We run reception and guide services in museums, trade halls and hotels, with our own technicians, and we pay for our own repairs.
We want a full-size two-legged humanoid robot that greets, guides, waves and hands things over, with a wheeled stand to park and move it on.

1. Volume: 1,000 a year, each with its stand.
2. Adult height, 1.5 to 1.9 m. At most 80 kg, or 95 kg with the stand.
3. It walks beside a visitor at 1 m/s on level hall floors, and catches itself after a stumble.
4. It holds 3 kg in each hand at arm's length, and takes such loads from tables 700 mm high.
5. Two hours on one charge at a mean of 350 W. The supply is 48 V and stays under 60 V.
6. Parked and switched off, one attendant wheels it through doors 800 x 2,000 mm and over ramps of 1 in 12 without tipping it. Our halls' hoists, with two-leg slings, lift it off.
7. An emergency stop on the body and one by radio. It must lower itself first, and its motors must be dead within 5 s.
8. Visitors touch it: no joint within reach may trap a finger. It will be assessed to ISO 13482.
9. Indoors, 10 to 35 °C, working the full two hours.
10. Our technicians change any failed joint motor with hand tools.
11. Price aim: 60,000 dollars with the stand.
12. The maker is a robot builder with machining, sheet metal, welding, printing and electronics assembly in house. Moulders, foundries, forges, platers, heat treaters and the usual component trade are within reach.

The designer's answer:

## What the brief asks of the joints

I plan for 70 kg of robot: about 34 kg of trunk, head and arms, and 18 kg in each leg. With 6 kg in the hands it weighs 76 kg. These masses are estimates. The palm's grip point lies 596 mm from the shoulder and 341 mm from the elbow.

| Axis | Load case | Needs, N m | Drive gives, rated / peak |
|---|---|---|---|
| Hip roll | On one leg: (40 x 0.106 + 18 x 0.23) x 9.81 | 82 | 82 / 231 |
| Hip pitch | Trunk leant 30°, on one leg: 40 x 9.81 x 0.37 x 0.5 | 73 | 82 / 231 |
| Hip yaw | Sole slips: 746 N x 0.8 x 0.065 | 39, briefly | 36 / 100 |
| Knee | Crouch at 90°, two legs, 33.5 kg on each knee: 33.5 x 9.81 x 0.265 | 87 | 130 / 370 |
| Ankle pitch | Weight near the toe: 746 N x 0.15 | 112, briefly | 40 / 112 |
| Ankle roll | Weight near the sole's edge: 746 N x 0.045 | 34 | 36 / 100 |
| Shoulder | Arm level: 17.5 for the load, 10 for the arm | 28 | 36 / 100 |
| Elbow, arm yaw | 10 for the load, 3 for the forearm | 13 | 14 / 40 |
| Forearm roll | Wrist bent 45° | 2.6 | 3.7 / 10 |
| Wrist pitch | Load 90 mm from the axis, and the hand | 3.1 | 5.1 / 7.1 |
| Wrist yaw | Load 75 mm from the axis, and the hand | 2.6 | 4.2 / 5.9 |
| Neck | Head bent | about 1 | 3.7 / 10 |

At 1 m/s, with steps of half a metre, the hip swings 39° in half a second and peaks near 160°/s. A recovery step three times as quick needs about 480°/s.

## Where the leg's weight sits

| Choice | Taken | Alternative, and why it loses |
|---|---|---|
| Knee drive | At the hip, with a rod to the shin | At the knee, its 2.8 kg of motor and reducer put 2.8 x 9.81 x 0.375 = 10 N m on the hip when the thigh is level |
| Hip gearing | Planetary, 30 to 1: 600°/s | 100 to 1 on the same 3,000 rpm motor gives 180°/s |
| Ankle | Two drives share both axes | One such drive on pitch peaks at 60 N m and holds the weight only 80 mm forward |
| Waist | None; hips and neck turn | One more drive, and a bearing between pelvis and spine that carries the whole upper body |
| Drives | Built from bought motors and reducers | Finished actuators add a supplier's margin 24 times a robot |

Two large drives stand face to face at each hip. One pitches the thigh; the other turns the knee's crank.

## The price of the knee rod

Crank and shin form a parallelogram with levers of 50 mm. The crank is set 22.5° from the shin's line, so both ends of the 0 to 135° travel have the same lever: 50 sin 22.5° = 19.13 mm. The peak torque then puts 370 / 0.01913 = 19.3 kN into the rod.

- The rod's bushes see 19,300 / (16 x 10) = 121 MPa, and the knee's two 48 MPa. They are rated for 140 running.
- The rod runs 20 mm from the race of the drive's output bearing and tilts it with 387 N m. That race is therefore 96 mm across, rated for 600 N m, where the hip's 84 mm race carries 300.
- A bar 18 x 12 throughout would buckle sideways at about 38 kN, twice the load. The rod therefore keeps 15.88 mm in its belly and thins to 12 only where it passes the crank and enters the shin.

Hip roll and pitch torques both cross the yaw drive's bearing. Its race is 66 mm, for 187 N m in running and three times that at rest. Their peaks of 231 N m pass the running figure, so they must stay brief.

## One drive, three sizes

All 24 drives share one build, 130, 76 or 64 mm across; only the hip yaw's reducer is wider than its housing, at 96. A reducer with its own crossed roller bearing closes an aluminium housing with a bonded stator. The rotor sits on a hollow shaft, and the driver board under the rear cap. Shoulders and hip yaw have brakes.

One cable with power and CAN runs from board to board through the 11 mm bores. It is clipped under the covers of thigh and shin, and passes the knee's axis in the open.

Each wrist has two bought 150 N cylinders. The five-fingered hands are bought complete.

## Pieces, materials and processes

| Pieces | Material | Process, and what it asks |
|---|---|---|
| Drive housings, caps | 6061 | Turned and drilled, caps also milled; round outlines |
| Pelvis, neck deck, thigh halves, shins | 7075 | Milled; pockets with round corners |
| Spine | 6061 | Laser cut from 7.94 plate, then drilled |
| Spine ribs, shoulder plates | 6061 | Milled |
| Hip brackets | 7075 | Milled from extruded sections, which saves chips |
| Arm brackets and links | 6061, 7075 | Milled |
| Knee crank | 42CrMo4 | Forged, milled, hardened, ground at pin and hub |
| Knee rod | S355 | Plasma cut, milled |
| Knee pins, ankle axle and cross | 42CrMo4 | Turned |
| Ankle rods | 303 stainless | Sawn bar, tapped |
| Foot plate | 7075 | Laser cut |
| Wrist knuckle | Phosphor bronze | Milled; it is its own bearing |
| Covers; visor | PC-ABS; PC | Injection moulded, most in halves; 1.5° of draft on these, 3° on open edges |
| Soles | Natural rubber | Die cut |
| Stand deck, post | S235 | Laser cut; sawn tube, welded to flanges |

At 1,000 robots a year moulds suit the price aim better than printed covers. Forearm and upper arm covers serve both sides.

## Parking, lifting and stopping

The pelvis drops into a slotted saddle on the stand's post, and a star knob locks it. The castors touch at least 166 mm from the middle. With the centre of mass about 820 mm up, the stand tips at about 11°. Two M8 eyes stand in the neck deck.

The head, 160 wide, stands between eyes 172 apart, so a plain two-leg sling would press on it. Each stand therefore comes with a bought spreader bar for 200 kg, 400 between its hooks, and two straps 400 long. The hall's sling carries the bar, which hangs 383 above the eyes; the head ends at 232. The straps lean out by 17° and pass the head's widest part, 137 above the eyes, at 86 + 137 x 0.3 = 127 from the middle, where the head takes 80. That holds with the face forward. The neck has no brake, and near its limit of 70° the jaw would press on a strap, so the attendant turns the face forward before the lift.

A stop makes the robot crouch. A relay opens the contactor after 3 s, whatever the computer does.

## Building and repairing it

Drives are built and tested on the bench. The frame follows, then the hips from the pelvis outward. Each finished lower leg is closed in between its thigh halves. Then come the arms, the neck's drive, the electronics, the head and the trunk's covers, and last the battery under its own cover.

Every drive is held by screws and unplugs at its rear. A knee drive comes off with the outer thigh.

## Check against the brief

| Need | Verdict |
|---|---|
| 1 Volume | The processes suit 1,000 a year; the line's output is to be tested |
| 2 Size, mass | Height met: 1.69 m, within 1.5 to 1.9. Mass not shown yet: about 70 kg of 80, and 86 of 95 with the stand, are estimates without the brakes, covers and sleeves of needs 7 and 8. It must be weighed with them, and lightened if it is over |
| 3 Walking, recovery | To be tested |
| 4 Load | Torque met at the shoulder by the sums above; whether the elbow's 1 N m to spare outlasts its sleeve, need 8, is to be tested. How long they hold it depends on the driver boards' heat, need 9. With knees at 90° the palms reach down to 547 mm. The wrist's lever shrinks when bent, and the hold on 3 kg rests on the bought hand: both to be tested |
| 5 Two hours | Energy met at 350 W: two hours take 700 Wh, and a 720 Wh pack would leave almost nothing for ageing. To outlast the loss of a fifth it must hold 700 / 0.8 = 875 Wh; it holds 888. It needs still more if need 7's new brakes lift the mean above 350 W. The two hours themselves are to be tested. Under 60 V isn't shown yet: above 57 V a chopper burns up to 1.5 kW, but only 1.2 kJ in a second. What the braking joints feed back is to be worked out, and the resistor enlarged if that is more |
| 6 Doors, ramps, hoist | Doors and ramps met: about 540 wide of 800, 1,760 high of 2,000; tips at 11° against 4.8°. Hoisting met with the spreader bar that comes with each stand: its straps pass the head 47 mm clear while it faces forward. Each eye carries about 37 kg of its 140. The bar, the eyes and the neck deck are to be load-tested |
| 7 Stop | Dead motors met: power is off after 3 s of the 5 allowed. The button on the back and the attendant's radio button trip the same relay; the radio's reach in your halls is to be tested. The crouch within that time is to be tested. So is whether a hand in haste strikes the stop button: the battery's cover begins 12 mm below it and stands up to 53 mm farther out. Only hip yaw has a brake in the legs, so the crouched robot then goes limp and may fall on someone. The other ten leg drives need spring-applied brakes too, and whether it stays standing on them is to be tested; their cost in length, mass and current is to be worked out, and whether the hip roll still copes: it already stands at its rated 82 N m without them |
| 8 Fingers | Missed: the ankle rods run open behind the shins, and the crooks of knees and elbows close as they bend. Covers must enclose the rods, and padded sleeves fill the crooks, with stops that end each bend while a finger still fits; what the sleeves take of the elbow's spare torque is to be tested. A rim guards the knee's crank. Neck, armpits, wrists, hips, ankles and the hands' joints are still to be gauged with a test finger, and guarded wherever it is caught. ISO 13482 to be tested |
| 9 Heat | Missed: I estimate up to 286 °C in the small driver boards' transistors, against 150 allowed. They need larger transistors and a heat path into the drive's cap, both to be worked out for 35 °C under need 8's covers and sleeves |
| 10 Repair | Met for the 24 drives, with hand tools; for a finger's motor the whole hand is changed. Each arm's hand and two wrist cylinders share one plug at the forearm's drive, as three don't pass its bore side by side. With that plug alone, a change would mean rewiring it, so each lead also unplugs at its far end, from a socket in the cylinder or the hand. Times to be tested |
| 11 Price | Not costed yet, so the aim stays open. Own drives in three sizes, laser-cut plates, extruded blanks and moulded covers serve it |

Some limits remain. Hip roll at its rated torque and ankle pitch at its peak have nothing to spare, and needs 7 and 8 add mass. That stays open: the sums for all joints must be redone with the new mass, and the drives made stronger if they fall short. The controller must keep hips and ankles out of a few corners of their range. The battery can't feed all drives at peak together. The knee's strength rests on these sums until a load test.

The model that follows doesn't have the changes for needs 7, 8 and 9 yet. The bought spreader bar and its straps aren't in its list of pieces either, and must be ordered with each stand. Next:

1. Needs 7, 8 and 9: draw and test them. Until then no robot is released.
2. Needs 5, 6 and 10: run the two hours, load-test the spreader bar, eyes and neck deck, and time the repairs, also before release.
3. Needs 3 and 4, and the knee's load test: pass the open tests, also before release.
4. Needs 2, 5 and 11: weigh and cost the changed robot, redo the joints' sums with its mass and work out its braking power, before release too.

design.py (build123d, millimetres) builds the pieces and their assembly, and ends with product, the parts list, where each made piece names the folder of its shop programs. Its other words: bodies: what moves as one, the first standing still; joins: how the copies of a body hold; joints: a tree, each at 0 in the pose drawn; loops: pins that close a linkage; couples: gears, screws, belts and cables; cables: drawn only; order: each copy with the way it comes from, and how far; show: about six seconds of the product at work; yearly: how many are made in a year; spec: the ratings, loads, sizes and flows of such a product; drives: what moves each axis; tools: tool points with their payload; balances: it walks, flies, swims or balances. Part 1 of 4:

FILE: design.py
import functools
import math
from bisect import bisect
from collections import defaultdict
from contextlib import contextmanager
from dataclasses import dataclass, replace
from itertools import accumulate

from build123d import *


# ---------------------------------------------------------------- the skeleton
# The robot faces -y and its left is +x. Limbs are sized for the left side, hanging straight.
DECK_TOP = 70
ANKLE_HEIGHT = 75
SHIN = 375
THIGH = 375
HIP_X, HIP_Y = 106, -15  # where the roll and yaw axes cross
YAW_DROP = 54  # roll axis to the yaw drive's output face
PITCH_DROP = 82  # that face to the pitch axis
LEG_OUT = 17.5  # yaw axis to the leg's middle plane
SHOULDER_X, SHOULDER_Z = 185, 402  # above the hip roll axes
UPPER_ARM = 255
FOREARM = 255
WRIST_STEP = 11  # between the two wrist axes
HEAD_TILT = 15  # the visor's seam leans back
# the parked pose, degrees
HIP_IN, HIP_FORWARD, KNEE_BENT, ARM_OUT, ELBOW_BENT = 3.7, 4.5, 13.5, 6.5, 3

# ---------------------------------------------------------------- screws and fits
PITCH = {2: 0.4, 3: 0.5, 4: 0.7, 5: 0.8, 6: 1.0, 8: 1.25}
CLEAR = {2: 2.4, 3: 3.4, 4: 4.5, 5: 5.5, 6: 6.6, 8: 9.0}
HEAD_D = {2: 3.8, 3: 5.5, 4: 7, 5: 8.5, 6: 10, 8: 13}
KEY = {2: 1.5, 3: 2.5, 4: 3, 5: 4, 6: 5, 8: 6}
COUNTERBORE = {3: 6.1, 4: 7.6, 5: 9.2, 6: 11}
COUNTERSINK = 2.24  # head of ISO 10642, times the thread
INSERT_LENGTH = {3: 4, 4: 6}
LEAD = 0.4  # lead-in chamfer of seats, pilots and shaft ends
SLIP = 0.05  # a pilot is so much under its bore
GAP = 1  # between links that turn on each other
BEARING_PRESS = 0.01  # k5 on shafts, N7 in housings
BEARING_SLIP = 0.03  # a seat that slides over an outer ring, with retaining compound
PRESS = 0.02  # a dowel is so much over its hole
PIN_PLAY = 0.03  # a clocking pin is so much under its hole
PIN_TRAVEL = 1  # a pin's slot is so much longer than wide
BEARINGS = {"6802": (15, 24, 5), "6001": (12, 28, 8)}

X, Y, Z = Vector(1, 0, 0), Vector(0, 1, 0), Vector(0, 0, 1)
ON = (Align.CENTER, Align.CENTER, Align.MIN)
UNDER = (Align.CENTER, Align.CENTER, Align.MAX)
CUT, COMMON = Mode.SUBTRACT, Mode.INTERSECT


def sin(degrees):
    return math.sin(math.radians(degrees))


def cos(degrees):
    return math.cos(math.radians(degrees))


def polar(radius, angles):
    return [(radius * cos(a), radius * sin(a)) for a in angles]


def both(*spots):
    """The spots and their mirror images across the second axis."""
    return [(side * u, *rest) for u, *rest in spots for side in (1, -1)]


def symmetric(*corners):
    """A whole outline from its half on the positive side of the first axis."""
    return [*corners, *((-u, *rest) for u, *rest in corners[::-1] if u)]


def face(origin, normal, x_dir=None):
    return Plane(origin, x_dir=x_dir or (Y if abs(normal.X) > 0.9 else X), z_dir=normal)


def figure(*corners):
    """A flat outline through corners (u, v) or (u, v, radius)."""
    if sum(a[0] * b[1] - a[1] * b[0] for a, b in zip(corners, corners[1:] + corners[:1])) < 0:
        corners = corners[::-1]
    points, turns = [Vector(*c[:2]) for c in corners], []
    for k, (corner, p) in enumerate(zip(corners, points)):
        a, b = (points[k - 1] - p).normalized(), (points[(k + 1) % len(points)] - p).normalized()
        radius, half = sum(corner[2:]), math.acos(a.dot(b)) / 2
        reach = radius / math.tan(half)
        turns.append((p + a * reach, p + (a + b).normalized() * radius * (1 / math.sin(half) - 1), p + b * reach))
    edges = []
    for (start, middle, end), following in zip(turns, turns[1:] + turns[:1]):
        if (end - start).length > 1e-6:
            edges.append(Edge.make_three_point_arc(start, middle, end))
        if (following[0] - end).length > 1e-6:
            edges.append(Edge.make_line(end, following[0]))
    return Face(Wire(edges))


def oblong(u0, u1, v0, v1, radius=0):
    return figure((u0, v0, radius), (u1, v0, radius), (u1, v1, radius), (u0, v1, radius))


def disc(d, u=0, v=0):
    return Face(Wire.make_circle(d / 2, Plane((u, v, 0))))


def blended(radius, first, *others):
    """The outlines run together, with every corner rounded."""
    whole = first.fuse(*others).faces()[0]
    edges = whole.outer_wire().edges()
    ends = [(e @ t, e % t) for e in edges for t in (0, 1)]
    sharp = [v for v in whole.outer_wire().vertices() if Vector.cross(*[way for p, way in ends if (p - Vector(v)).length < 1e-5]).length > 0.02]
    return whole.fillet_2d(radius, sharp)


def slab(outline, axis, start, end, mode=Mode.ADD):
    """Extrudes an outline from start to end along X (drawn in y, z), Y (in x, z) or Z (in x, y)."""
    plane = Plane.YZ if axis is X else Plane.XZ if axis is Y else Plane.XY
    extrude((plane * outline).translate(axis * start), amount=end - start, dir=axis, mode=mode)


def spin(*corners, mode=Mode.ADD):
    """Revolves an outline (radius, z) about Z."""
    revolve(Plane.XZ * figure(*corners), Axis.Z, mode=mode)


def ring(bore, d, z0, z1, mode=Mode.ADD):
    spin((bore / 2, z0), (d / 2, z0), (d / 2, z1), (bore / 2, z1), mode=mode)


def drill(plane, spots, d, depth):
    """Holes down from a face."""
    with Locations(*(plane.location * Pos(*spot) for spot in spots)):
        Cylinder(d / 2, depth, align=UNDER, mode=CUT)


def tap(plane, spots, thread, depth):
    """Blind threads, with the tap drill's run-on."""
    drill(plane, spots, thread, depth)
    drill(plane, spots, thread - PITCH[thread], depth + 3 * PITCH[thread])


def ream(plane, spots, d, depth):
    """Blind pin holes, with the drill's run-on."""
    drill(plane, spots, d, depth)
    drill(plane, spots, round(d - 0.2, 1), depth + 1)


def pin_slot(plane, spot, toward, d, depth):
    """A slot for a pin that only clocks. It points at the pin or pilot that locates, so that their distance is free to scatter."""
    angle, half = math.degrees(math.atan2(toward[1] - spot[1], toward[0] - spot[0])), (d + PIN_TRAVEL) / 2
    extrude(plane.location * Pos(*spot) * Rot(Z=angle) * oblong(-half, half, -d / 2, d / 2, d / 2), amount=depth, dir=-plane.z_dir, mode=CUT)


def countersink(plane, spots, d):
    depth = min(d / 2 - 1, 4)
    with Locations(*(plane.location * Pos(*spot) for spot in spots)):
        Cone(d / 2 - depth, d / 2, depth, align=UNDER, mode=CUT)


def bearing_seat(plane, number, through):
    """A seat down from a face, with a lead-in and a shoulder for the outer ring."""
    _, d, width = BEARINGS[number]
    drill(plane, [(0, 0)], d - BEARING_PRESS, width)
    drill(plane, [(0, 0)], d - 3, through)
    countersink(plane, [(0, 0)], d + 2 * LEAD)


def mirrored(piece, about=Plane.YZ):
    with BuildPart() as other:
        add(mirror(piece, about, mode=Mode.PRIVATE))
    return other.part


# ---------------------------------------------------------------- the joint drives
# Each stands on its own axis z, with the output face at z = 0 and the rest below it.
CABLE_BORE, TUBE_D, SHAFT_BORE = 11, 12, 12.6  # a lead goes through with its plug on
JOURNAL, ROTOR_BEARING_D, ROTOR_BEARING_WIDTH = BEARINGS["6802"]
ROTOR_SEAT = ROTOR_BEARING_D - BEARING_PRESS
SHAFT_SHOULDER = 17.5
INPUT_WIDTH = 5
AIR_GAP = 0.6
BOND = 0.04  # glue line of stator, rotor, sun wheel, brake hub and encoder rings
DOG = 4  # width and depth of the slot in the shaft's end, which takes the sun wheel's two keys
BRAKE_FLATS = 16
LEAD_HOLE, LEAD_WAY = 4.5, (26.9, 3.2, 23.5, 11)  # past the brake: radius and diameter of the hole, then of the pocket behind it
ENCODER_ROOM = 5
# The motor's angle is read optically and the joint's magnetically, so that neither encoder sees the other. Heights count from the roof of their room.
ENCODER_D, CODE_TRACK, CODE_FACE, SHAFT_END = 26, 11, -2.3, -1.5
MAGNET_D, MAGNET_Z, TUBE_END, HALL_R = 17, (-4.7, -1.9), -3.9, 10.5
BOARD_THICK = 1.6
CAP_DEPTH, CAP_WALL, CAP_SPIGOT = 8, 1.5, 1.5
SOCKET, SOCKET_HEIGHT, SOCKET_FLOOR, CABLE_HEIGHT = (12, 6.4), 6, 2.3, 9.25
PLUG_WIDTH, PLUG_TOP = 7, 12.5
POWER_PIN, POWER_PINS = 2, (3.2, -3.2)  # holes for a socket's power contacts
PLUG_SLOT, PLUG_ROOM = 13, 1.5  # width of the cap's opening over plugs and cable, and how far it passes the sockets
TIE, TIE_ANGLES, REAR_ANGLES = 3, (0, 90, 180, 270), (45, 135, 225, 315)
TIE_SUNK, CAP_STEP = 3.2, 0.7  # behind the sunk heads of the tie screws the cap's bore steps in
PIN_ANGLES, PIN_HEIGHT, PILOT_HEIGHT = (90, 270), 3.5, 2.5
BRAKE_SCREWS = polar(16.3, (90, 270))
LEAD_ANGLE, LEAD_WAY_ANGLE, PHASE_ANGLES = 135, 45, (125, 90, 55)


@dataclass(frozen=True)
class Drive:
    name: str
    d: float
    case: float  # the reducer's diameter
    neck: float  # how far the reducer reaches into the motor
    nose: float  # pilot that the carrying link takes
    seat: float  # thickness of that link's ring
    flange: float
    mount: tuple  # thread, bolt circle, angles
    output: float
    hub: tuple  # thread, bolt circle, angles
    pilot: float
    pin: float
    stator: tuple  # diameter, stack, end winding, inner diameter, bare rim
    rotor_bore: float
    brake: float
    board: float
    race: tuple = (-5.5, 2)  # height and depth of the vee that the output bearing's rollers run in

    large = property(lambda s: s.name == "Large")
    ring_d = property(lambda s: s.case + 4)
    seat_z = property(lambda s: -GAP - s.seat)
    front_z = property(lambda s: s.seat_z - s.flange)  # reducer meets housing
    neck_z = property(lambda s: s.front_z - s.neck)
    gear_z = property(lambda s: s.neck_z + ROTOR_BEARING_WIDTH)  # floor of the gears' room
    stack_top = property(lambda s: s.front_z - 1 - s.stator[2])
    stack_foot = property(lambda s: s.stack_top - s.stator[1])
    wall_z = property(lambda s: s.stack_foot - s.stator[2] - 1 - s.brake)
    room_z = property(lambda s: s.wall_z - ROTOR_BEARING_WIDTH - 1)
    board_z = property(lambda s: s.room_z - ENCODER_ROOM)
    rim_z = property(lambda s: s.board_z + CAP_SPIGOT)
    back_z = property(lambda s: s.board_z - CAP_DEPTH)
    spigot = property(lambda s: s.d - 14)
    mount_spots = property(lambda s: polar(s.mount[1] / 2, s.mount[2]))
    hub_spots = property(lambda s: polar(s.hub[1] / 2, s.hub[2]))
    pin_spots = property(lambda s: polar(s.hub[1] / 2, PIN_ANGLES))
    tie_spots = property(lambda s: polar(s.d / 2 - 3.5, TIE_ANGLES))
    rear_spots = property(lambda s: polar(s.d / 2 - 3.5, REAR_ANGLES))
    board_spots = property(lambda s: polar(s.board / 2 - 2.8, (90, 270)))
    plug_x = property(lambda s: s.board / 2 - 8 if s.board < 60 else 30)
    lead_r = property(lambda s: s.board / 2 - 8 if s.board < 60 else 41)
    lead_angles = property(lambda s: (LEAD_ANGLE,) if s.board < 60 else PHASE_ANGLES)
    shaft_top = property(lambda s: s.gear_z + INPUT_WIDTH)


EIGHT = tuple(22.5 + 45 * k for k in range(8))
LARGE = Drive("Large", d=130, case=130, neck=16, nose=106, seat=9, flange=13, mount=(5, 120, EIGHT), output=84, hub=(6, 68, EIGHT), pilot=30, pin=6,
              stator=(115, 14, 5.5, 87, 2.8), rotor_bore=72, brake=0, board=104)
MEDIUM = Drive("Medium", d=76, case=76, neck=4, nose=58, seat=8, flange=18, mount=(4, 68, tuple(range(30, 360, 60))), output=48, hub=(4, 37, (0, 45, 135, 180, 225, 315)), pilot=20, pin=5,
               stator=(60, 10, 4.5, 43, 1.8), rotor_bore=33, brake=10, board=49)
SMALL = Drive("Small", d=64, case=64, neck=3.5, nose=48, seat=7, flange=13, mount=(3, 57, REAR_ANGLES), output=38, hub=(4, 28, REAR_ANGLES), pilot=16, pin=4,
              stator=(50, 8, 4, 35, 1.6), rotor_bore=26, brake=0, board=49)
# The torques of hip roll and hip pitch cross the yaw drive's output bearing, so its reducer has a race of 66 on the medium motor.
YAW = replace(MEDIUM, case=96, nose=78, seat=12, flange=14, mount=(4, 88, EIGHT), output=66, hub=(5, 54, (25, 55, 125, 155, 205, 235, 305, 335)))
# The knee rod's whole force crosses the knee drive's output bearing, so its reducer has a race of 96, full of rollers of 5, on the large motor
KNEE = replace(LARGE, nose=108, output=96, race=(-5, 3.5))
MOUNT_DEPTH, HUB_DEPTH, TIE_DEPTH, REAR_DEPTH = 8, 8, 9, 7
GEAR_ROOF = -HUB_DEPTH - 1
STAGES = ((60, -34, -29), (78, -26.5, -21), (96, -18.5, GEAR_ROOF))  # ring gear, foot and top of the large reducers' planetary stages, from the motor on
ROTOR_HOLES, ROTOR_HOLE_D, ROTOR_HOLE_R = 6, 18, 22.5
FIN_GROOVES, FIN_WIDTH, FIN_DEPTH = (6, 12, 18, 24), 3, 0.8


def drive_seat(drive, plane):
    """What a link needs to carry a drive by its nose; plane is the drive's output face."""
    front, thread = plane.offset(-GAP), drive.mount[0]
    drill(front, [(0, 0)], drive.nose, drive.seat)
    countersink(Plane(plane.offset(drive.seat_z).origin, z_dir=-plane.z_dir), [(0, 0)], drive.nose + 2 * LEAD)
    drill(front, drive.mount_spots, CLEAR[thread], drive.seat)
    drill(front, drive.mount_spots, COUNTERBORE[thread], thread + 0.3)


def drive_hub(drive, plane, thick, sunk=False, grinding_stock=0):
    """What a link needs to sit on a drive's output: pilot and cable way, clocking holes, screw holes."""
    far, thread = plane.offset(thick), drive.hub[0]
    drill(far, [(0, 0)], drive.pilot - 2 * grinding_stock, thick)
    drill(far, drive.hub_spots, CLEAR[thread], thick)
    near = Plane(plane.origin, x_dir=plane.x_dir, z_dir=-plane.z_dir)
    countersink(near, [(0, 0)], drive.pilot + 2 * LEAD)
    if drive in (LARGE, YAW):  # their pins stand too far apart for two round holes
        for spot in drive.pin_spots:
            pin_slot(near, spot, (0, 0), drive.pin, PIN_HEIGHT + 1)
    else:
        drill(near, drive.pin_spots, drive.pin, thick)
    if sunk:
        countersink(far, drive.hub_spots, COUNTERSINK * thread)


def drive_back(drive, plane, thick):
    """What a link needs to carry a drive by its cap: screw holes and a window for the plugs."""
    far = plane.offset(drive.back_z)
    drill(far, [(0, 0)], drive.spigot - 1, thick)
    drill(far, drive.rear_spots, CLEAR[TIE], thick)


def housing_outline(drive):
    """Radius and z: outside from the front to the back, then inside from the back to the front."""
    r, bore, seat = drive.d / 2, (drive.stator[0] + BOND) / 2, ROTOR_SEAT / 2
    coils, room = drive.stator[0] / 2 - drive.stator[4] + 0.6, drive.board / 2 - 5.5
    outside = [(r - LEAD, drive.front_z), (r, drive.front_z - LEAD), (r, drive.rim_z + LEAD), (r - LEAD, drive.rim_z), ((drive.spigot - SLIP) / 2, drive.rim_z),
               ((drive.spigot - SLIP) / 2, drive.board_z + LEAD), ((drive.spigot - SLIP) / 2 - LEAD, drive.board_z)]
    inside = [(room, drive.board_z), (room, drive.room_z), (seat - 1.2, drive.room_z), (seat - 1.2, drive.room_z + 1), (seat, drive.room_z + 1), (seat, drive.wall_z - LEAD),
              (seat + LEAD, drive.wall_z), (coils, drive.wall_z), (coils, drive.stack_foot), (bore, drive.stack_foot), (bore, drive.front_z - LEAD), (bore + LEAD, drive.front_z)]
    return outside, inside


def make_housing(drive):
    outside, inside = housing_outline(drive)
    with BuildPart() as housing:
        spin(*outside, *inside)
        rim, ledge, floor = (face((0, 0, z), -Z) for z in (drive.rim_z, drive.board_z, drive.room_z))
        drill(rim, drive.tie_spots, CLEAR[TIE], drive.front_z - drive.rim_z)
        tap(ledge, drive.board_spots, 2, 5)
        drill(Plane.XY.offset(drive.wall_z), polar(drive.lead_r, drive.lead_angles), LEAD_HOLE, drive.wall_z - drive.room_z)  # for the motor's leads or, where there is one, the brake's
        if drive is LARGE:
            for z in FIN_GROOVES:
                ring(drive.d - 2 * FIN_DEPTH, drive.d, drive.front_z - z - FIN_WIDTH, drive.front_z - z, CUT)
        else:
            drill(ledge, both((drive.plug_x + POWER_PINS[0] + 0.8, 0)), 6.6, 2)  # room for the sockets' outer pins
        tap(rim, drive.rear_spots, TIE, REAR_DEPTH)
        if drive.brake:
            drill(Plane.XY.offset(drive.wall_z), BRAKE_SCREWS, CLEAR[2], drive.wall_z - drive.room_z)
            for z, r, d in ((drive.wall_z, *LEAD_WAY[:2]), (drive.room_z, *LEAD_WAY[2:])):
                drill(Plane.XY.offset(z), polar(r, [LEAD_WAY_ANGLE]), d, z - drive.board_z)
    return housing.part


def cap_outline(drive):
    r, bore, ledge, floor = drive.d / 2, drive.spigot / 2, drive.back_z + TIE_SUNK + 0.4, drive.back_z + CAP_WALL
    outside = [(r - 0.8, drive.back_z), (r, drive.back_z + 0.8), (r, drive.rim_z - LEAD), (r - LEAD, drive.rim_z)]
    inside = [(bore + LEAD, drive.rim_z), (bore, drive.rim_z - LEAD), (bore, ledge + CAP_STEP), (bore - CAP_STEP, ledge), (bore - CAP_STEP, floor), (5, floor), (5, drive.back_z)]
    return outside, inside


def make_cap(drive):
    outside, inside = cap_outline(drive)
    with BuildPart() as cap:
        spin(*outside, *inside)
        reach = drive.plug_x + SOCKET[0] / 2 + PLUG_ROOM
        slab(oblong(-reach, reach, -PLUG_SLOT / 2, PLUG_SLOT / 2, 3.5), Z, drive.back_z, drive.back_z + CAP_WALL, CUT)
        for angle in TIE_ANGLES:  # the tie screws' heads lie below the back face
            slab(Rot(Z=angle) * oblong(drive.d / 2 - 6.8, drive.d, -3.3, 3.3, 3.3), Z, drive.back_z, drive.back_z + TIE_SUNK, CUT)
        drill(Plane.XY.offset(drive.rim_z), drive.tie_spots + drive.rear_spots, CLEAR[TIE], drive.rim_z - drive.back_z)
    return cap.part


def shaft_outline(drive):
    """Radius and z, from the reducer's end to the encoder's."""
    r, shoulder, seat = (JOURNAL + BEARING_PRESS) / 2, SHAFT_SHOULDER / 2, (drive.rotor_bore - BOND) / 2
    top, hub, collar, foot = drive.shaft_top, drive.neck_z - 1, drive.stack_foot - 1, drive.room_z + SHAFT_END
    return [(r - LEAD, top), (r, top - LEAD), (r, drive.neck_z), (shoulder, drive.neck_z), (shoulder, hub), (seat - LEAD, hub), (seat, hub - LEAD), (seat, collar), (seat + 1, collar),
            (seat + 1, collar - 1.5), (shoulder, collar - 1.5), (shoulder, drive.wall_z), (r, drive.wall_z), (r, foot + LEAD), (r - LEAD, foot)]


def make_rotor_shaft(drive):
    outline = shaft_outline(drive)
    with BuildPart() as shaft:
        spin(*outline, (SHAFT_BORE / 2, outline[-1][1]), (SHAFT_BORE / 2, outline[0][1]))
        slab(oblong(-JOURNAL, JOURNAL, -DOG / 2, DOG / 2), Z, drive.shaft_top - DOG, drive.shaft_top, CUT)
        for side in (1, -1) if drive.brake else ():
            slab(oblong(*sorted((side * BRAKE_FLATS / 2, side * JOURNAL)), -JOURNAL, JOURNAL), Z, drive.wall_z, drive.wall_z + drive.brake + 0.5, CUT)
        if drive is LARGE:
            drill(Plane.XY.offset(drive.neck_z), polar(ROTOR_HOLE_R, range(0, 360, 360 // ROTOR_HOLES)), ROTOR_HOLE_D, drive.neck_z - drive.wall_z)
    return shaft.part


def make_driver_board(drive):
    with BuildPart() as board:
        ring(TUBE_D, drive.board, 0, BOARD_THICK)
        drill(Plane.XY.offset(BOARD_THICK), drive.board_spots, 2.2, BOARD_THICK)
        drill(Plane.XY.offset(BOARD_THICK), both(*((drive.plug_x + x, 0) for x in POWER_PINS)), POWER_PIN, BOARD_THICK)
    return board.part


def make_stator(drive):
    d, _, _, bore, _ = drive.stator
    with BuildPart() as stator:
        ring(bore, d, drive.stack_foot, drive.stack_top)
    return stator.part


def make_windings(drive):
    d, _, tall, bore, rim = drive.stator
    inner, outer = bore / 2 + 1.3, d / 2 - rim
    with BuildPart() as windings:
        for z, way in ((drive.stack_top, 1), (drive.stack_foot, -1)):
            spin((inner, z), (outer, z), (outer, z + way * (tall - 1.2)), (outer - 1.2, z + way * tall), (inner + 1.2, z + way * tall), (inner, z + way * (tall - 1.2)))
    return windings.part


def make_rotor(drive):
    with BuildPart() as rotor:
        ring(drive.rotor_bore, drive.stator[3] - 2 * AIR_GAP, drive.stack_foot - 1, drive.stack_top + 1)
    return rotor.part


def flexspline_d(drive):
    return min(drive.nose - 5, 53)


def make_reducer_case(drive):
    """Ring gears or circular spline, the seat of the rotor's bearing, and the outer ring of the crossed roller bearing with its lip seal."""
    nose, race, spigot, seat = (drive.nose - SLIP) / 2, drive.output / 2 + 0.05, drive.stator[0] / 2, (ROTOR_BEARING_D + BEARING_SLIP) / 2
    z, vee = drive.race
    with BuildPart() as case:
        spin((seat, GEAR_ROOF), (race, GEAR_ROOF), (race, z - vee), (race + vee, z), (race, z + vee), (race, -GAP), (nose - LEAD, -GAP), (nose, -GAP - LEAD), (nose, drive.seat_z),
             (drive.case / 2, drive.seat_z), (drive.case / 2, drive.front_z), (spigot, drive.front_z), (spigot, drive.front_z - 2), (spigot - 1, drive.front_z - 2), (spigot - 1, drive.front_z),
             (seat + 2, drive.front_z), (seat + 2, drive.neck_z), (seat, drive.neck_z))
        for d, foot, _ in STAGES[:-1] if drive.large else ():  # these stages lie inside the motor
            ring(2 * seat, d + 7, foot - 1.5, drive.front_z)
        for d, foot, _ in STAGES if drive.large else [(flexspline_d(drive), drive.gear_z, GEAR_ROOF)]:
            ring(0, d, foot, GEAR_ROOF, CUT)
        drill(Plane.XY.offset(drive.seat_z), drive.mount_spots, drive.mount[0], MOUNT_DEPTH)
        drill(face((0, 0, drive.front_z), -Z), drive.tie_spots, TIE, TIE_DEPTH)
    return case.part


def make_reducer_output(drive, suns):
    r, pilot, roof, end = drive.output / 2, (drive.pilot - SLIP) / 2, GEAR_ROOF - 0.4, drive.room_z + TUBE_END
    z, vee = drive.race[0], drive.race[1] - 0.05
    with BuildPart() as output:
        spin((CABLE_BORE / 2, PILOT_HEIGHT), (pilot - LEAD, PILOT_HEIGHT), (pilot, PILOT_HEIGHT - LEAD), (pilot, 0), (r, 0), (r, z + vee), (r + vee, z), (r, z - vee), (r, GEAR_ROOF + 0.4),
             (pilot + 5, GEAR_ROOF + 0.4), (pilot + 5, roof - 1), (TUBE_D / 2, roof - 1), (TUBE_D / 2, end), (CABLE_BORE / 2, end))
        ring(drive.pilot, (STAGES[-1][0] if suns else flexspline_d(drive)) - 2, roof - 1, roof)
        if not suns:
            ring(flexspline_d(drive) - 2.6, flexspline_d(drive) - 0.4, drive.gear_z + 0.4, roof)
        for sun, (d, foot, top), before in zip(suns, STAGES, (None, *STAGES)):
            for spot in polar((d + sun) / 4, range(0, 360, 120 if d > 2 * sun else 60)):
                slab(disc((d - sun) / 2 - 0.6, *spot), Z, foot + 0.4, min(top, roof))
            if before:  # the carrier of the stage before, with this stage's sun wheel on it
                ring(JOURNAL + 3, before[0] - 2, before[2], before[2] + 1.5)
                ring(JOURNAL + 3, sun, before[2] + 1.5, min(top + 0.5, roof))
        if suns:
            ring(JOURNAL, suns[0] + 1, drive.shaft_top, drive.shaft_top + 0.5, CUT)
        drill(Plane.XY, drive.hub_spots, drive.hub[0], HUB_DEPTH)
        with Locations(*drive.pin_spots):
            Cylinder((drive.pin - PIN_PLAY) / 2, PIN_HEIGHT, align=ON)
    return output.part


def make_reducer_input(drive, suns):
    """First sun wheel, or wave generator, with two keys in its bore."""
    floor, bore, key = drive.gear_z, JOURNAL + BEARING_PRESS + BOND, (DOG - BOND) / 2
    with BuildPart() as wheel:
        ring(bore, SHAFT_SHOULDER, floor, floor + 1)
        ring(bore, suns[0] if suns else flexspline_d(drive) - 3, floor + 0.5, drive.shaft_top)
        for side in (1, -1):
            slab(oblong(*sorted((side * SHAFT_BORE / 2, side * SHAFT_SHOULDER / 2)), -key, key), Z, drive.shaft_top - DOG + 0.3, drive.shaft_top)
    return wheel.part


def make_brake():
    """Coil, springs and armature, round the friction disc."""
    foot, top = MEDIUM.wall_z, MEDIUM.wall_z + MEDIUM.brake
    with BuildPart() as brake:
        spin((13, foot), (25, foot), (25, top), (13, top), (13, top - 1.3), (21, top - 1.3), (21, top - 3.2), (13, top - 3.2))
        drill(face((0, 0, foot), -Z), BRAKE_SCREWS, 2, 5.5)
    return brake.part


def make_brake_disc():
    top = MEDIUM.wall_z + MEDIUM.brake
    with BuildPart() as friction:
        ring(0, 24, top - 7, top)
        ring(23, 41, top - 3, top - 1.5)
        flat = (BRAKE_FLATS + BOND) / 2
        slab((disc(SHAFT_SHOULDER + BOND) & oblong(-flat, flat, -JOURNAL, JOURNAL)).faces()[0], Z, top - 7, top, CUT)
    return friction.part


def make_code_disc():
    """Its hub stops on the inner ring of the rotor's rear bearing."""
    bore, hub, recess = (JOURNAL + BEARING_PRESS + BOND) / 2, SHAFT_SHOULDER / 2, MAGNET_D / 2 + 0.7
    with BuildPart() as code_disc:
        spin((bore, 1), (hub, 1), (hub, -0.8), (ENCODER_D / 2, -0.8), (ENCODER_D / 2, CODE_FACE), (recess, CODE_FACE), (recess, SHAFT_END), (bore, SHAFT_END))
    return code_disc.part


def make_output_magnet_ring():
    """Its lip stops on the end of the cable tube."""
    with BuildPart() as magnet:
        ring(CABLE_BORE, MAGNET_D, *MAGNET_Z)
        ring(0, TUBE_D + BOND, TUBE_END, 0, CUT)
    return magnet.part


def make_bearing_ring(number, outer):
    bore, d, width = BEARINGS[number]
    ring_wall = 0.16 * (d - bore)
    land, shield = bore / 2 + ring_wall + 0.05, d / 2 - ring_wall
    with BuildPart() as race:
        if outer:
            spin((d / 2, 0), (shield, 0), (shield, 0.3), (land, 0.3), (land, width - 0.3), (shield, width - 0.3), (shield, width), (d / 2, width))
        else:
            ring(bore, bore + 2 * ring_wall, 0, width)
    return race.part


def plug_key(size):
    """The plug's tongue; two cut corners let it in one way round only."""
    x, y = size[0] / 2 - 1, size[1] / 2 - 1
    return figure((-x, -y), (x - y / 2, -y), (x, -y / 2), (x, y / 2), (x - y / 2, y), (-x, y))


def make_socket(size=SOCKET, height=SOCKET_HEIGHT):
    with BuildPart() as socket:
        Box(*size, height, align=ON)
        slab(plug_key(size), Z, SOCKET_FLOOR, height, CUT)
    return socket.part


def make_plug(size=SOCKET, height=SOCKET_HEIGHT, width=PLUG_WIDTH, top=PLUG_TOP):
    """Its cable leaves along X."""
    with BuildPart() as plug:
        slab(plug_key(size), Z, SOCKET_FLOOR, height + 2)
        slab(oblong(-width / 2, width / 2, height, top, 3), X, -size[0] / 2, size[0] / 2)
    return plug.part


# ---------------------------------------------------------------- the skin
# A cover is half of a lofted body. It lies along X with its parting on z = 0, and its mould opens along Z.
# A row is (x, y0, y1, height, n, pinch): n is 2 for an ellipse and 6 for nearly square; pinch draws the flanks in toward the crown.
DRAFT = 1.5  # on the lofted covers
SHUT_OFF = 3  # on their open edges and vents, where cavity and core shut on each other
GATE_LAND = 2.5  # an open edge stands square so far from the parting, and the gate is cut flush with it
SEAM = 0.2  # each half stands back so far from the parting
SUNK = 2  # the widest line lies so far beyond the parting
WELL_FLOOR = 2
RIM_RIB, RIM_RIB_PROUD, RIM_TONGUE = 1.2, 3, 3.5


def section(x, y0, y1, height, n, pinch, sunk, steep):
    y, half, tall = (y0 + y1) / 2, (y1 - y0) / 2, height + sunk
    lean = min(math.tan(math.radians(DRAFT)) * steep * tall, 0.5 * half)
    turns = [k * math.pi / 400 for k in range(401)]
    rise = [math.sin(t) ** (2 / n) if 0 < k < 400 else 0 for k, t in enumerate(turns)]
    fine = [Vector(x, y + (half * (1 - pinch * r ** 3) - lean * r) * math.copysign(abs(math.cos(t)) ** (2 / n), math.cos(t)), tall * r - sunk) for t, r in zip(turns, rise)]
    run = [0, *accumulate((b - a).length for a, b in zip(fine, fine[1:]))]
    spots = [(bisect(run, s := run[-1] * k / 16) - 1, s) for k in range(1, 16)]
    points = [fine[0], *(fine[i] + (fine[i + 1] - fine[i]) * ((s - run[i]) / (run[i + 1] - run[i])) for i, s in spots), fine[-1]]
    ways = [Vector(0, -lean, way * tall).normalized() * (run[-1] / 16) for way in (1, -1)]
    return Wire([Edge.make_spline(points, ways, parameters=list(range(17)), scale=False), Edge.make_line(fine[-1], fine[0])])


def stride(a, b):
    return math.hypot(b[0] - a[0], max(abs(v - u) for u, v in zip(a[1:4], b[1:4])))


def even(rows, count):
    """Rows at even steps, on curves that pass through the given ones and never overshoot them."""
    steps = [stride(a, b) for a, b in zip(rows, rows[1:])]
    rates = [[(v - u) / h for u, v in zip(a, b)] for a, b, h in zip(rows, rows[1:], steps)]
    slopes = [rates[0], *([2 * p * q / (p + q) if p * q > 0 else 0 for p, q in zip(a, b)] for a, b in zip(rates, rates[1:])), rates[-1]]
    marks, out = [0, *accumulate(steps)], []
    for i in range(count):
        k = min(bisect(marks, s := i * marks[-1] / (count - 1)) - 1, len(steps) - 1)
        t, h = (s - marks[k]) / steps[k], steps[k]
        out.append([(1 + 2 * t) * (1 - t) ** 2 * a + t * (1 - t) ** 2 * h * p + t * t * (3 - 2 * t) * b + t * t * (t - 1) * h * q for a, b, p, q in zip(rows[k], rows[k + 1], slopes[k], slopes[k + 1])])
    return out


def inset(rows, wall, closed):
    """The rows that lie a wall's thickness inside; closed tells which ends have a wall too."""
    fine, out = even(rows, 900), []
    for row in fine[::6] + fine[-1:]:
        near = [(r, math.sqrt(wall ** 2 - (r[0] - row[0]) ** 2)) for r in fine if abs(r[0] - row[0]) < wall]
        inner = [row[0], max(r[1] + w for r, w in near), min(r[2] - w for r, w in near), min(r[3] - w for r, w in near), *row[4:]]
        if not (closed[0] and row[0] < rows[0][0] + wall or closed[1] and row[0] > rows[-1][0] - wall) and min(inner[2] - inner[1], inner[3]) > 2:
            out.append(inner)
    for end, way in ((0, -1), (-1, 1)):
        out[end][0] += 0 if closed[end] else way
    return out


@functools.cache
def body(rows, wall=0.0, closed=(False, False)):
    """The solid half body through the rows or, with a wall, the room inside it."""
    count = min(max(round(sum(stride(a, b) for a, b in zip(rows, rows[1:])) / 11), 14), 52)
    rows = even(inset(rows, wall, closed) if wall else rows, count)
    near = [(rows[max(k - 1, 0)], rows[min(k + 1, count - 1)]) for k in range(count)]
    steep = [min(math.hypot(1, max(abs(b[1] - a[1]), abs(b[2] - a[2])) / (b[0] - a[0])), 5) for a, b in near]
    return Solid.make_loft([section(*row, SUNK + 0.2 * wall, s) for row, s in zip(rows, steep)])


def tapered(outline, start, end, draft=DRAFT):
    """A prism along Z that narrows from start to end."""
    base = outline.translate((0, 0, start))
    return Solid.extrude_taper(base if end > start else -base, Vector(0, 0, end - start), draft)


def peg(spot, d, start, end, draft=0.7):
    """A round post along Z, d across at start, that widens (or with a negative draft narrows) toward end."""
    length, base = abs(end - start), Plane((*spot, start), z_dir=Z if end > start else -Z)
    return Solid.make_cone(d / 2, d / 2 + length * math.tan(math.radians(draft)), length, base) if draft else Solid.make_cylinder(d / 2, length, base)


def line_groove(path, width):
    """The outline of a seam along a path of corners."""
    points = [Vector(*p[:2]) for p in path]
    ways = [(b - a).normalized().cross(Z) for a, b in zip(points, points[1:])]
    ways = [ways[0], *((a + b) / (1 + a.dot(b)) for a, b in zip(ways, ways[1:])), ways[-1]]
    sides = [[(*tuple(p + w * side * width / 2)[:2], *c[2:]) for p, w, c in zip(points, ways, path)] for side in (1, -1)]
    return figure(*sides[0], *sides[1][::-1])


@dataclass(frozen=True, eq=False)
class Cover:
    rows: tuple
    plan: tuple  # corners of the outline that it is trimmed to, seen along Z
    wall: float = 2.2
    closed: tuple = (False, False)
    shuts_off: bool = True  # its trimmed edges are open
    wells: tuple = ()  # (x, y, z of the face that it bears on, thread): a screw from outside
    bosses: tuple = ()  # (x, y, z of the face that it bears on, thread): an insert inside
    pads: tuple = ()  # (x, y, z of the floor, diameter, hole): a flat seat for a button
    windows: tuple = ()  # outlines that go right through
    vents: tuple = ()  # (outline, top, foot): a slot through a steep flank
    seams: tuple = ()  # outlines that are sunk into the outside
    notches: object = tuple  # gives the solids that open the rim
    ribs: tuple = ()  # (side, x): a rib whose shoulder bears on the other half's rim, and whose tongue lies behind that half's wall

    top = property(lambda s: max(row[3] for row in s.rows) + 3)

    def seats(self):
        return [((x, y), z + WELL_FLOOR, HEAD_D[thread] + 1, CLEAR[thread]) for x, y, z, thread in self.wells] + [((x, y), z, d, hole) for x, y, z, d, hole in self.pads]

    def rim_ribs(self, top):
        """Each rib with its tongue, up to the given height."""
        rows, ribs = inset(self.rows, self.wall, self.closed), []
        for side, x in self.ribs:
            y = min(side * row[1 + (side > 0)] for row in rows if abs(row[0] - x) < 3)
            rib, root, tip = (oblong(x - RIM_RIB / 2 + less, x + RIM_RIB / 2 - less, *sorted((side * (y - RIM_RIB_PROUD + less), side * end))) for less, end in ((0, y + 0.7 * self.wall), (0, y - 0.25), (0.06, y - 1.2)))
            tongue = Solid.make_loft([root.outer_wire().translate(Z * -SEAM), tip.outer_wire().translate(Z * -RIM_TONGUE)], ruled=True)
            ribs.append(tapered(rib, -SEAM, top, -0.55).fuse(tongue))
        return ribs

    def hollows(self):
        """What the cavity's steel forms from outside."""
        return [*(peg(spot, d, z, self.top).fuse(peg(spot, hole, z + 1, z - WELL_FLOOR, 0)) for spot, z, d, hole in self.seats()),
                *(tapered(window, self.top, -SUNK - 2, 0.6) for window in self.windows), *(tapered(*vent, SHUT_OFF) for vent in self.vents)]

    def trim(self):
        plan = figure(*self.plan)
        if not self.shuts_off:
            return tapered(plan, SEAM, self.top)
        return Solid.extrude(plan.translate(Z * SEAM), Z * GATE_LAND).fuse(tapered(plan, SEAM + GATE_LAND, self.top, SHUT_OFF))

    def outside(self):
        with BuildPart() as outer:
            add(body(self.rows))
            add(self.trim(), mode=COMMON)
            for outline in self.seams:
                add(Solid.extrude(outline, Z * self.top).cut(body(self.rows, self.wall * 0.4, self.closed)), mode=CUT)
            for hollow in self.hollows():
                add(hollow, mode=CUT)
        return outer.part

    def room(self):
        with BuildPart() as room:
            add(body(self.rows, self.wall, self.closed))
            if all(self.closed):  # draft on the ends
                ends = inset(self.rows, self.wall, self.closed)
                add(tapered(oblong(ends[0][0], ends[-1][0], -200, 200), -SUNK - 2, self.top), mode=COMMON)
            for spot, z, d, _ in self.seats():
                add(peg(spot, d + 3, z - WELL_FLOOR, self.top), mode=CUT)
            for x, y, z, thread in self.bosses:  # cored for a heat-set insert
                core = peg((x, y), thread + 1, z + INSERT_LENGTH[thread], z - 1, 0).fuse(peg((x, y), thread + 1, z + INSERT_LENGTH[thread], self.top + 1, -0.55))
                add(peg((x, y), thread + 4, z, self.top, 0.55).cut(core), mode=CUT)
            for rib in self.rim_ribs(self.top):
                add(rib, mode=CUT)
        return room.part


@functools.cache
def make_cover(cover):
    with BuildPart() as shell:
        add(cover.outside())
        add(cover.room(), mode=CUT)
        for notch in cover.notches():
            add(notch, mode=CUT)
        for rib in cover.rim_ribs(SEAM):
            add(rib)
    return shell.part


def across(*corners):
    """A whole outline from its half on the side of +y."""
    return (*corners, *((x, -y, *rest) for x, y, *rest in corners[::-1] if y))


def centred(rows, column):
    """Rows from a table of (x, half width, then height, n and pinch for each of two halves)."""
    return tuple((row[0], -row[1], row[1], *row[2 + 3 * column:5 + 3 * column]) for row in rows)


def sided(rows, column):
    """Rows from a table of (x, back, front, outer height, inner height, n)."""
    return tuple((*row[:3], row[3 + column], row[5], 0) for row in rows)


def along(*heights, sides=(1, -1)):
    return tuple((side, x) for x in heights for side in sides)


def arch(x, d, y0, y1):
    """A round notch in the rim, along Y."""
    return Solid.make_cylinder(d / 2, y1 - y0, Plane((x, y0, -1.5), z_dir=Y))


# the trunk: x is the height above the hip roll axes
SPINE_Y, SPINE_THICK = 51, 7.94
SPINE_BACK = SPINE_Y + SPINE_THICK
TRUNK = ((-72, 74, 38, 3, 0.3, 74, 4, 0), (-20, 92, 55, 3.4, 0.36, 82, 4, 0), (50, 105, 72, 4.4, 0.4, 90, 4, 0), (130, 113, 89, 5, 0.42, 96, 4, 0), (220, 121, 101, 5, 0.42, 102, 4.2, 0),
         (300, 130, 106, 5, 0.36, 104, 4.5, 0), (360, 135, 108, 4.6, 0.24, 103, 4.5, 0), (402, 136, 106, 4.4, 0.17, 98, 4.5, 0), (432, 135, 99, 4, 0.14, 88, 3.4, 0),
         (451, 133, 88, 3.5, 0.12, 77, 2.9, 0), (463, 116, 75, 3, 0.08, 68, 2.6, 0), (472, 86, 61, 2.4, 0.03, 59, 2.3, 0), (478, 58, 52, 2.1, 0, 53, 2.1, 0),
         (484, 49, 47, 2, 0, 48, 2, 0), (497, 46, 45, 2, 0, 46, 2, 0))
COLLAR_TOP, NECKLINE = 492, 479  # the collar dips under the chin
SHOULDER_DISC = 100
EYE_X, EYE_SEAT, EYE_BOSS = 86, 477, 4
TRUNK_SCREWS = ((120, 67.5, 44), (345, 111, 44))  # height, across, and how far the chest's boss stands from the parting
STOP_Z, STOP_SEAT = 414, 85  # above the battery, in reach from either side
CHARGE_Z, CHARGE_X, CHARGE_SEAT = 108, 46, 89
BUTTON, BUTTON_SEAT = (52, 25), 67
PANEL = (52, -22)  # charge gauge beside the button
PANEL_SEAM = Face(oblong(32, 72, -51, 47, 10).outer_wire(), [oblong(33.6, 70.4, -49.4, 45.4, 8.4).outer_wire()])
CAMERA_Z, CAMERA_SIZE = 448, (96, 16)
FLANK_VENTS, VENT_SLANT = ((181, 101, 11), (191, 101, 12), (201, 102, 12), (211, 103, 12), (221, 105, 11), (231, 107, 10), (241, 110, 8), (251, 113, 6)), 0.9
VENT_SPAN = (65, 36)
COLLAR_SEAM = oblong(480, 481.2, -72, 72)  # where the collar is steep enough for a groove without a feather edge
FAN_SPOTS = both((45, 417))
BATTERY_COVER_Y, BATTERY_Z = 78, (150, 370)


def trunk_notches():
    return [arch(SHOULDER_Z, SHOULDER_DISC + 4, 110, 150), arch(SHOULDER_Z, SHOULDER_DISC + 4, -150, -110),
            *(Solid.make_cylinder(12, 40, Plane((455, side * EYE_X, -1), z_dir=X)) for side in (1, -1))]


CHEST = Cover(centred(TRUNK, 0), across((-66, 0, 8), (-22, 50, 25), (24, 63, 40), (54, 86, 30), (62, 150), (COLLAR_TOP, 150), (COLLAR_TOP, 48), (NECKLINE, 36, 20)), wall=2.8, notches=trunk_notches,
              bosses=tuple((z, side * y, h, 4) for z, y, h in TRUNK_SCREWS for side in (1, -1)), pads=((*BUTTON, BUTTON_SEAT, 29, 16.2),),
              windows=(oblong(CAMERA_Z - CAMERA_SIZE[1] / 2 - 1.5, CAMERA_Z + CAMERA_SIZE[1] / 2 + 1.5, -CAMERA_SIZE[0] / 2 - 1.5, CAMERA_SIZE[0] / 2 + 1.5, 6),),
              vents=tuple((figure(*((z + u + VENT_SLANT * v, side * (y + v), 2) for u, v in ((0, 0), (6, 0), (6, wide), (0, wide)))), *VENT_SPAN) for z, y, wide in FLANK_VENTS for side in (1, -1)),
              seams=(line_groove(across((222, 100), (296, 72, 30), (312, 50, 20)), 4), line_groove(across((168, 106), (92, 58, 20), (78, 40, 15)), 2.5),
                     oblong(PANEL[0] - 9, PANEL[0] + 9, PANEL[1] - 22, PANEL[1] + 22, 4), PANEL_SEAM, COLLAR_SEAM),
              ribs=along(95, 165, 280, 335))
BACK = Cover(centred(TRUNK, 1), across((12, 31, 12), (44, 37, 30), (73, 66, 30), (73, 150), (COLLAR_TOP, 150)), wall=2.8, notches=trunk_notches,
             wells=tuple((z, side * y, SPINE_BACK, 4) for z, y, _ in TRUNK_SCREWS for side in (1, -1)), pads=((STOP_Z, 0, STOP_SEAT, 36, 16.2), (CHARGE_Z, CHARGE_X, CHARGE_SEAT, 24, 16.2)),
             windows=(oblong(BATTERY_Z[0] - 19, BATTERY_Z[1] + 19, -94, 94, 22), *(oblong(z, z + 5, x - 20, x + 20, 2.2) for x, _ in FAN_SPOTS for z in (402, 411, 420, 429))),
             seams=(COLLAR_SEAM,), ribs=along(130, 220, 308))
BATTERY_DEPTH, BATTERY_WIDTH = 83, 160
BATTERY_SCREWS, BATTERY_EAR = both((68, BATTERY_Z[0] + 10), (68, BATTERY_Z[1] - 10)), 8
BATTERY_COVER = Cover(((BATTERY_Z[0] - 17, -62, 62, 45, 4, 0), (BATTERY_Z[0] - 14, -77, 77, 61, 5, 0), (BATTERY_Z[0] - 5, -87, 87, 72, 7, 0), (BATTERY_Z[0] + 15, -91, 91, 76, 8, 0), (260, -91.5, 91.5, 78, 8, 0),
                       (BATTERY_Z[1] - 15, -91, 91, 76, 8, 0), (BATTERY_Z[1] + 5, -87, 87, 72, 7, 0), (BATTERY_Z[1] + 14, -77, 77, 61, 5, 0), (BATTERY_Z[1] + 17, -62, 62, 45, 4, 0)),
                      across((BATTERY_Z[0] - 16.9, 100), (BATTERY_Z[1] + 16.9, 100)), wall=2.4, closed=(True, True), shuts_off=False,
                      wells=tuple((z, x, SPINE_BACK + BATTERY_DEPTH - BATTERY_COVER_Y, 5) for x, z in BATTERY_SCREWS))

# the helmet: x runs up its leaning seam from the neck's pitch axis
HEAD_SEAM = 28  # the seam lies so far before that axis
HEAD_PLATE, HEAD_POST = 6, 22
HEAD_SCREWS = both((24, 108), (56, 48))
HELMET = ((-103, 7, 8, 2.2, 0, 5, 2.2, 0), (-100, 25, 31, 2.3, 0.1, 15, 2.2, 0), (-90, 41, 51, 2.4, 0.18, 31, 2.2, 0), (-55, 62, 76, 2.5, 0.2, 61, 2.3, 0), (0, 75, 93, 2.5, 0.14, 83, 2.3, 0),
          (52, 80, 100, 2.4, 0.06, 89, 2.3, 0), (91, 73, 88, 2.3, 0, 77, 2.3, 0), (120, 51, 61, 2.2, 0, 52, 2.2, 0), (134, 26, 31, 2.1, 0, 27, 2.1, 0), (138, 6, 7, 2, 0, 7, 2, 0))

VISOR = Cover(centred(HELMET, 0), across((-110, 90), (150, 90)), wall=2.4, closed=(True, True), bosses=tuple((z, x, HEAD_PLATE / 2 + HEAD_POST, 3) for x, z in HEAD_SCREWS),
              notches=lambda: [tapered(oblong(-120, -54, -33, 33, 6), -5, 26, 4)], ribs=along(-45, 25, 80))
HEAD_SHELL = Cover(centred(HELMET, 1), across((-19, 35, 16), (-110, 35), (-110, 90), (150, 90)), wall=2.4, closed=(True, True), wells=tuple((z, x, HEAD_PLATE / 2, 3) for x, z in HEAD_SCREWS),
                   ribs=along(-5, 52))

# the arm: x is the height above the shoulder, then above the elbow
BARREL_D, BARREL_HALF = 86, 45.5  # the shoulder's barrel, and the fork that takes it
ARM_TAB, ARM_FLANGE = 45, (-55, -48)
ARM_SCREWS = both((9, sum(ARM_FLANGE) / 2))
ARM_FORK = ((60, -60), (60, 60), (-33, 60), (-33, 33, 8), (-47.5, 12, 20), (-47.5, -60))
UPPER_ARM_COVER = Cover(((-150, -40, 40, 41, 2.2, 0), (-100, -41, 41, 47, 2.5, 0), (-45, -42, 42, 57, 3.4, 0), (0, -42, 42, 61, 4, 0), (15, -39, 39, 60, 4, 0), (29, -30, 30, 58, 4, 0), (38, -18, 18, 55, 4, 0), (41, -9, 9, 51, 4, 0)),
                        across((-146, 50), (50, 50)), closed=(False, True), wells=tuple((z, x, ARM_TAB, 3) for x, z in ARM_SCREWS),
                        notches=lambda: [tapered(figure(*ARM_FORK), -5, BARREL_HALF, 1)], ribs=along(-65, -98))
UPPER_ARM_COVER_B = replace(UPPER_ARM_COVER, ribs=along(-78, -109))
ELBOW_SCREWS, ELBOW_WEB = both((21, 90)), (-1, 28)
ELBOW_ROWS = ((-32, -38, 38, 41, 5, 0), (0, -39, 39, 41.5, 5, 0), (35, -39, 39, 41.5, 4, 0), (70, -39, 39, 40.5, 2.7, 0), (112, -40, 40, 40, 2.2, 0))
ELBOW_PLAN = ((107.5, -50), (107.5, 50), (100, 50), (84, 33, 30), (42, 12, 15), (16, 27, 16), (-27, 24, 24), (-27, -25, 24), (8, -29, 10), (14, -50))
ELBOW_OUTER = Cover(ELBOW_ROWS, ELBOW_PLAN, bosses=tuple((z, y, ELBOW_WEB[1], 3) for y, z in ELBOW_SCREWS))
ELBOW_INNER = Cover(ELBOW_ROWS, ELBOW_PLAN, wells=tuple((z, y, -ELBOW_WEB[0], 3) for y, z in ELBOW_SCREWS))
BLADE, FOREARM_SCREWS = 6, (-143, -221)
FOREARM_ROWS = ((-247, -28.5, 28.5, 26.5, 3.3, 0), (-205, -31, 31, 29, 2.9, 0), (-130, -33, 33, 33, 2.5, 0), (-116, -34, 34, 34, 2.2, 0), (-102, -37.5, 37.5, 37.5, 2, 0), (-80, -38.5, 38.5, 38.5, 2, 0), (-46, -39, 39, 39, 2, 0))
FOREARM_PLAN, CUFF_SEAM = across((-242, 50), (-50, 50)), oblong(-106, -104.4, -50, 50)
FOREARM_FRONT = Cover(FOREARM_ROWS, FOREARM_PLAN, seams=(figure(*across((-232, 17, 6), (-124, 21, 8))), CUFF_SEAM), bosses=tuple((z, 0, BLADE, 3) for z in FOREARM_SCREWS), ribs=along(-60, -170))
FOREARM_BACK = Cover(FOREARM_ROWS, FOREARM_PLAN, seams=(CUFF_SEAM,), wells=tuple((z, 0, BLADE, 3) for z in FOREARM_SCREWS), ribs=along(-75, -195))

# the leg: x is the height above the hip, then above the knee; y is forward
THIGH_HALF, SHIN_HALF = 25, 26
SHIN_WEB = 3
THIGH_SCREWS = ((-122, 20, THIGH_HALF), (-196, 24, THIGH_HALF), (-283, 22, THIGH_HALF))
SHIN_SCREWS = ((-99, 0, SHIN_WEB), (-295, 0, SHIN_WEB))
THIGH_ROWS = ((-405, -46, 51, 44, 44, 3.4), (-345, -50, 54, 46, 45, 3.3), (-290, -55, 57, 51, 48, 3.2), (-200, -66, 64, 64, 54, 3.2), (-125, -70, 70, 79, 60, 3.6),
              (-65, -76, 76, 93, 66, 5), (0, -78, 78, 94, 66, 6), (76, -74, 74, 88.5, 66, 6))
KNEE_CUT = ((-200, -90), (-231, -52, 15), (-345, -14, 40), (-392, 16, 14), (-350, 48, 20), (-346, 90))
THIGH_OUTER = Cover(sided(THIGH_ROWS, 0), (*KNEE_CUT, (-124, 90), (-118, 65, 10), (-60, 58, 60), (30, 52, 52), (72, 19, 27), (68, -35, 32), (5, -62, 62), (-75, -65, 30), (-100, -90)), wall=2.5,
                    seams=(line_groove(((-70, -46), (-150, 8, 150), (-330, 12)), 2.5), line_groove(((-112, 55), (-59, 46, 60), (27, 40, 40), (59, 14, 18), (56, -27, 22), (3, -50, 50), (-66, -54)), 2)),
                    bosses=tuple((*spot, 4) for spot in THIGH_SCREWS), ribs=(*along(-140, -240, -330, sides=(1,)), (-1, -112)))
THIGH_INNER = Cover(sided(THIGH_ROWS, 1), (*KNEE_CUT, (-124, 90), (-120, 58, 25), (-76, 22, 60), (-76, -50, 30), (-100, -90)), wall=2.5, wells=tuple((*spot, 4) for spot in THIGH_SCREWS),
                    ribs=(*along(-165, -290, sides=(1,)), (-1, -135)))
SHIN_ROWS = ((-340, -24, 26, 33, 33, 4), (-290, -30, 34, 36, 36, 4), (-235, -42, 43, 41, 41, 4), (-150, -56, 46, 45, 44, 3.4), (-90, -56, 48, 45, 44, 3), (-40, -48, 48, 41, 41, 3), (0, -40, 46, 37, 37, 3.2),
             (20, -32, 40, 35, 35, 3.2), (32, -26, 32, 33, 33, 3.2))
KNEE_CAP = ((-334, 60), (26, 60), (26, 31, 3), (-20, 22, 20))
SHIN_OUTER = Cover(sided(SHIN_ROWS, 0), (*KNEE_CAP, (-62, -24, 8), (-116, -47, 15), (-127, -58, 6), (-165, -58, 15), (-190, -14, 30), (-334, -12, 8)), bosses=tuple((*spot, 4) for spot in SHIN_SCREWS),
                   ribs=along(-15, -170, -290, sides=(1,)))
SHIN_INNER = Cover(sided(SHIN_ROWS, 1), (*KNEE_CAP, (-62, -24, 8), (-100, -30, 8), (-118, -13, 20), (-334, -12, 8)), wells=tuple((*spot, 4) for spot in SHIN_SCREWS), ribs=along(-195, -50, sides=(1,)))

# the shoe: x runs forward from the ankle
SOLE_THICK, FOOT_PLATE_THICK = 10, 7.94
SHOE_SCREWS = ((118, 0), (60, 24), (60, -24))
SHOE = Cover(((-76, -9, 9, 22, 3, 0), (-72, -25, 25, 40, 3, 0), (-58, -38, 38, 50, 3.6, 0), (-20, -44, 44, 52, 4, 0), (35, -46, 46, 54, 3.2, 0), (80, -47, 47, 44, 2.8, 0), (115, -45, 45, 37, 2.9, 0),
              (143, -34, 34, 30, 2.9, 0), (156, -20, 20, 21, 2.6, 0), (160, -6, 6, 9, 2.4, 0)), across((-75.9, 60), (159.9, 60)), wall=2.4, closed=(True, True), shuts_off=False,
             windows=(oblong(-58, 40, -33, 33, 20),), seams=(line_groove(across((56, 33), (140, 30, 28)), 2),), bosses=tuple((*spot, FOOT_PLATE_THICK, 4) for spot in SHOE_SCREWS))

BARREL_WALL, BARREL_REACH, BARREL_RIM = 1.8, 47, -2


def barrel(inside):
    """The shoulder's barrel along the roll drive's axis, or the room in it: round outward, straight toward the trunk."""
    r = BARREL_D / 2 + 0.8 - BARREL_WALL * inside
    reach = BARREL_REACH + 2 + 2 * inside
    with BuildPart() as drum:
        add(tapered(figure((-reach, -r), (r, -r, r), (r, r, r), (-reach, r)), BARREL_RIM + inside, MEDIUM.back_z - BARREL_WALL * (not inside), 1.05))
        if inside:
            fillet(drum.faces().sort_by(Axis.Z)[0].edges(), BARREL_WALL / 2)
        else:
            add(tapered(oblong(-BARREL_REACH, 60, -60, 60), BARREL_RIM, MEDIUM.back_z - 5, SHUT_OFF), mode=COMMON)
    return drum.part


def barrel_holes():
    outlines = (blended(3, disc(49), oblong(-60, 0, -5, 5)), *(disc(CLEAR[TIE], *spot) for spot in MEDIUM.rear_spots))  # plugs and cable, then screws
    grooves = [tapered(oblong(-14, -9, *sorted((side * 42.7, side * 50))), -18, MEDIUM.back_z - 3, -1.05) for side in (1, -1)]  # one lies on top, on either shoulder
    return [Solid.extrude(outline.translate(Z * MEDIUM.back_z), Z * -BARREL_WALL) for outline in outlines] + grooves


def make_shoulder_cover():
    with BuildPart() as cover:
        add(barrel(False))
        add([barrel(True), *barrel_holes()], mode=CUT)
    return cover.part


HIP_COVER_WALL, HIP_DOME = 2, 13
HIP_COVER_RIM = LARGE.seat_z - 3


def hip_dome(inside):
    """The glossy cup over the hip's pitch drive, or the room in it. Its brim lies on the drive's cap; the cables run under the dome."""
    wall, brim = HIP_COVER_WALL * (not inside), LARGE.back_z - HIP_COVER_WALL * (not inside)
    r, dome = LARGE.d / 2 + 0.3 + wall, LARGE.d / 2 - 8 + wall * 0.6
    with BuildPart() as cup:
        spin((0, HIP_COVER_RIM + inside), (r + 1.1, HIP_COVER_RIM + inside), (r, brim, 0.5 + wall), (dome, brim, 3 - wall), (dome - 14, brim - HIP_DOME + 2, 20 + wall), (0, brim - HIP_DOME))
    return cup.part


def hip_cover_notch():
    """The cables' way in."""
    return tapered(oblong(-16, 16, 34.5, 80, 9), HIP_COVER_RIM + 1, LARGE.back_z - 20, SHUT_OFF)


def hip_cover_holes():
    return [peg(spot, CLEAR[TIE], LARGE.back_z, LARGE.back_z - 8, 0) for spot in LARGE.rear_spots]


def make_hip_cover():
    with BuildPart() as cover:
        add(hip_dome(False))
        add([hip_dome(True), hip_cover_notch(), *hip_cover_holes()], mode=CUT)
    return cover.part


SOLE_OUTLINE, SOLE_HOLE = across((-77, 40, 34), (-10, 46, 200), (85, 49, 150), (161, 42, 40)), 12


def make_sole():
    with BuildPart() as sole:
        slab(figure(*SOLE_OUTLINE), Z, 0, SOLE_THICK)
        drill(Plane.XY.offset(SOLE_THICK), SOLE_HOLES, SOLE_HOLE, SOLE_THICK)
    return sole.part


# ---------------------------------------------------------------- the trunk's frame
# The spine and its two ribs make a channel. The pelvis lies behind it, and its horns are bolted through it to the ribs.
PELVIS_Y, PELVIS_BACK = SPINE_BACK, SPINE_BACK + LARGE.seat
ROLL_SEAT = face((HIP_X, PELVIS_Y - GAP, 0), -Y)
SADDLE_HALF, SADDLE_SEAT, SADDLE_PLAY, KNOB_Z = 16, -62, 0.2, -50  # a notch in the pelvis and a slot in the stand's saddle cross each other
RIB_X, RIB_THICK, RIB_WEB = 78, 10, 2.5
PELVIS_SCREWS, HORN_SCREWS = both((24, 66), (44, 85)), both((RIB_X, 78), (RIB_X, 99))
RIB_SCREWS = both(*((RIB_X, z) for z in (135, 185, 240, 295, 345)))
FRAME_DOWEL, FRAME_DOWEL_LENGTH = 4, 12
DOWEL_PROUD = FRAME_DOWEL_LENGTH - 7
IMU_SCREWS, CONTACTOR_SCREWS = both((15, -24)), both((24, 34))
SHOULDER_FACE = 127
SHOULDER_SEAT = face((SHOULDER_FACE, 0, SHOULDER_Z), X)
DECK_HALF = SHOULDER_FACE - GAP - MEDIUM.seat
NECK_Z = 450
NECK_SEAT = face((0, 0, NECK_Z), Z)
NECK_DECK_Z = NECK_Z - GAP - SMALL.seat / 2
DECK_END_SCREWS, DECK_BACK_SCREWS = (-13, 13), both((66, NECK_DECK_Z))
SHOULDER_SCREWS = both((DECK_HALF + MEDIUM.seat / 2, 369), (DECK_HALF + MEDIUM.seat / 2, 399))
PELVIS_DOWELS, RIB_DOWELS, SHOULDER_DOWELS, DECK_DOWELS = both((58, 76)), both((RIB_X, 116), (RIB_X, 325)), both((DECK_HALF + MEDIUM.seat / 2, 384)), both((24, NECK_DECK_Z))
RIB_UNIT_SCREWS = ((20, 216), (20, 290))  # for the stop relay on the right rib, and the braking resistor on the left one
CAMERA_SCREWS = both((34, -52))
POWER_BOARD, POWER_BOARD_Z, POWER_BOARD_LIFT = (124, 80), 148, 6
POWER_BOARD_HOLES = [*both((57, 35), (57, -35)), (0, 0)]
POWER_BOARD_FACE = face((0, SPINE_Y - POWER_BOARD_LIFT - BOARD_THICK, POWER_BOARD_Z), -Y)
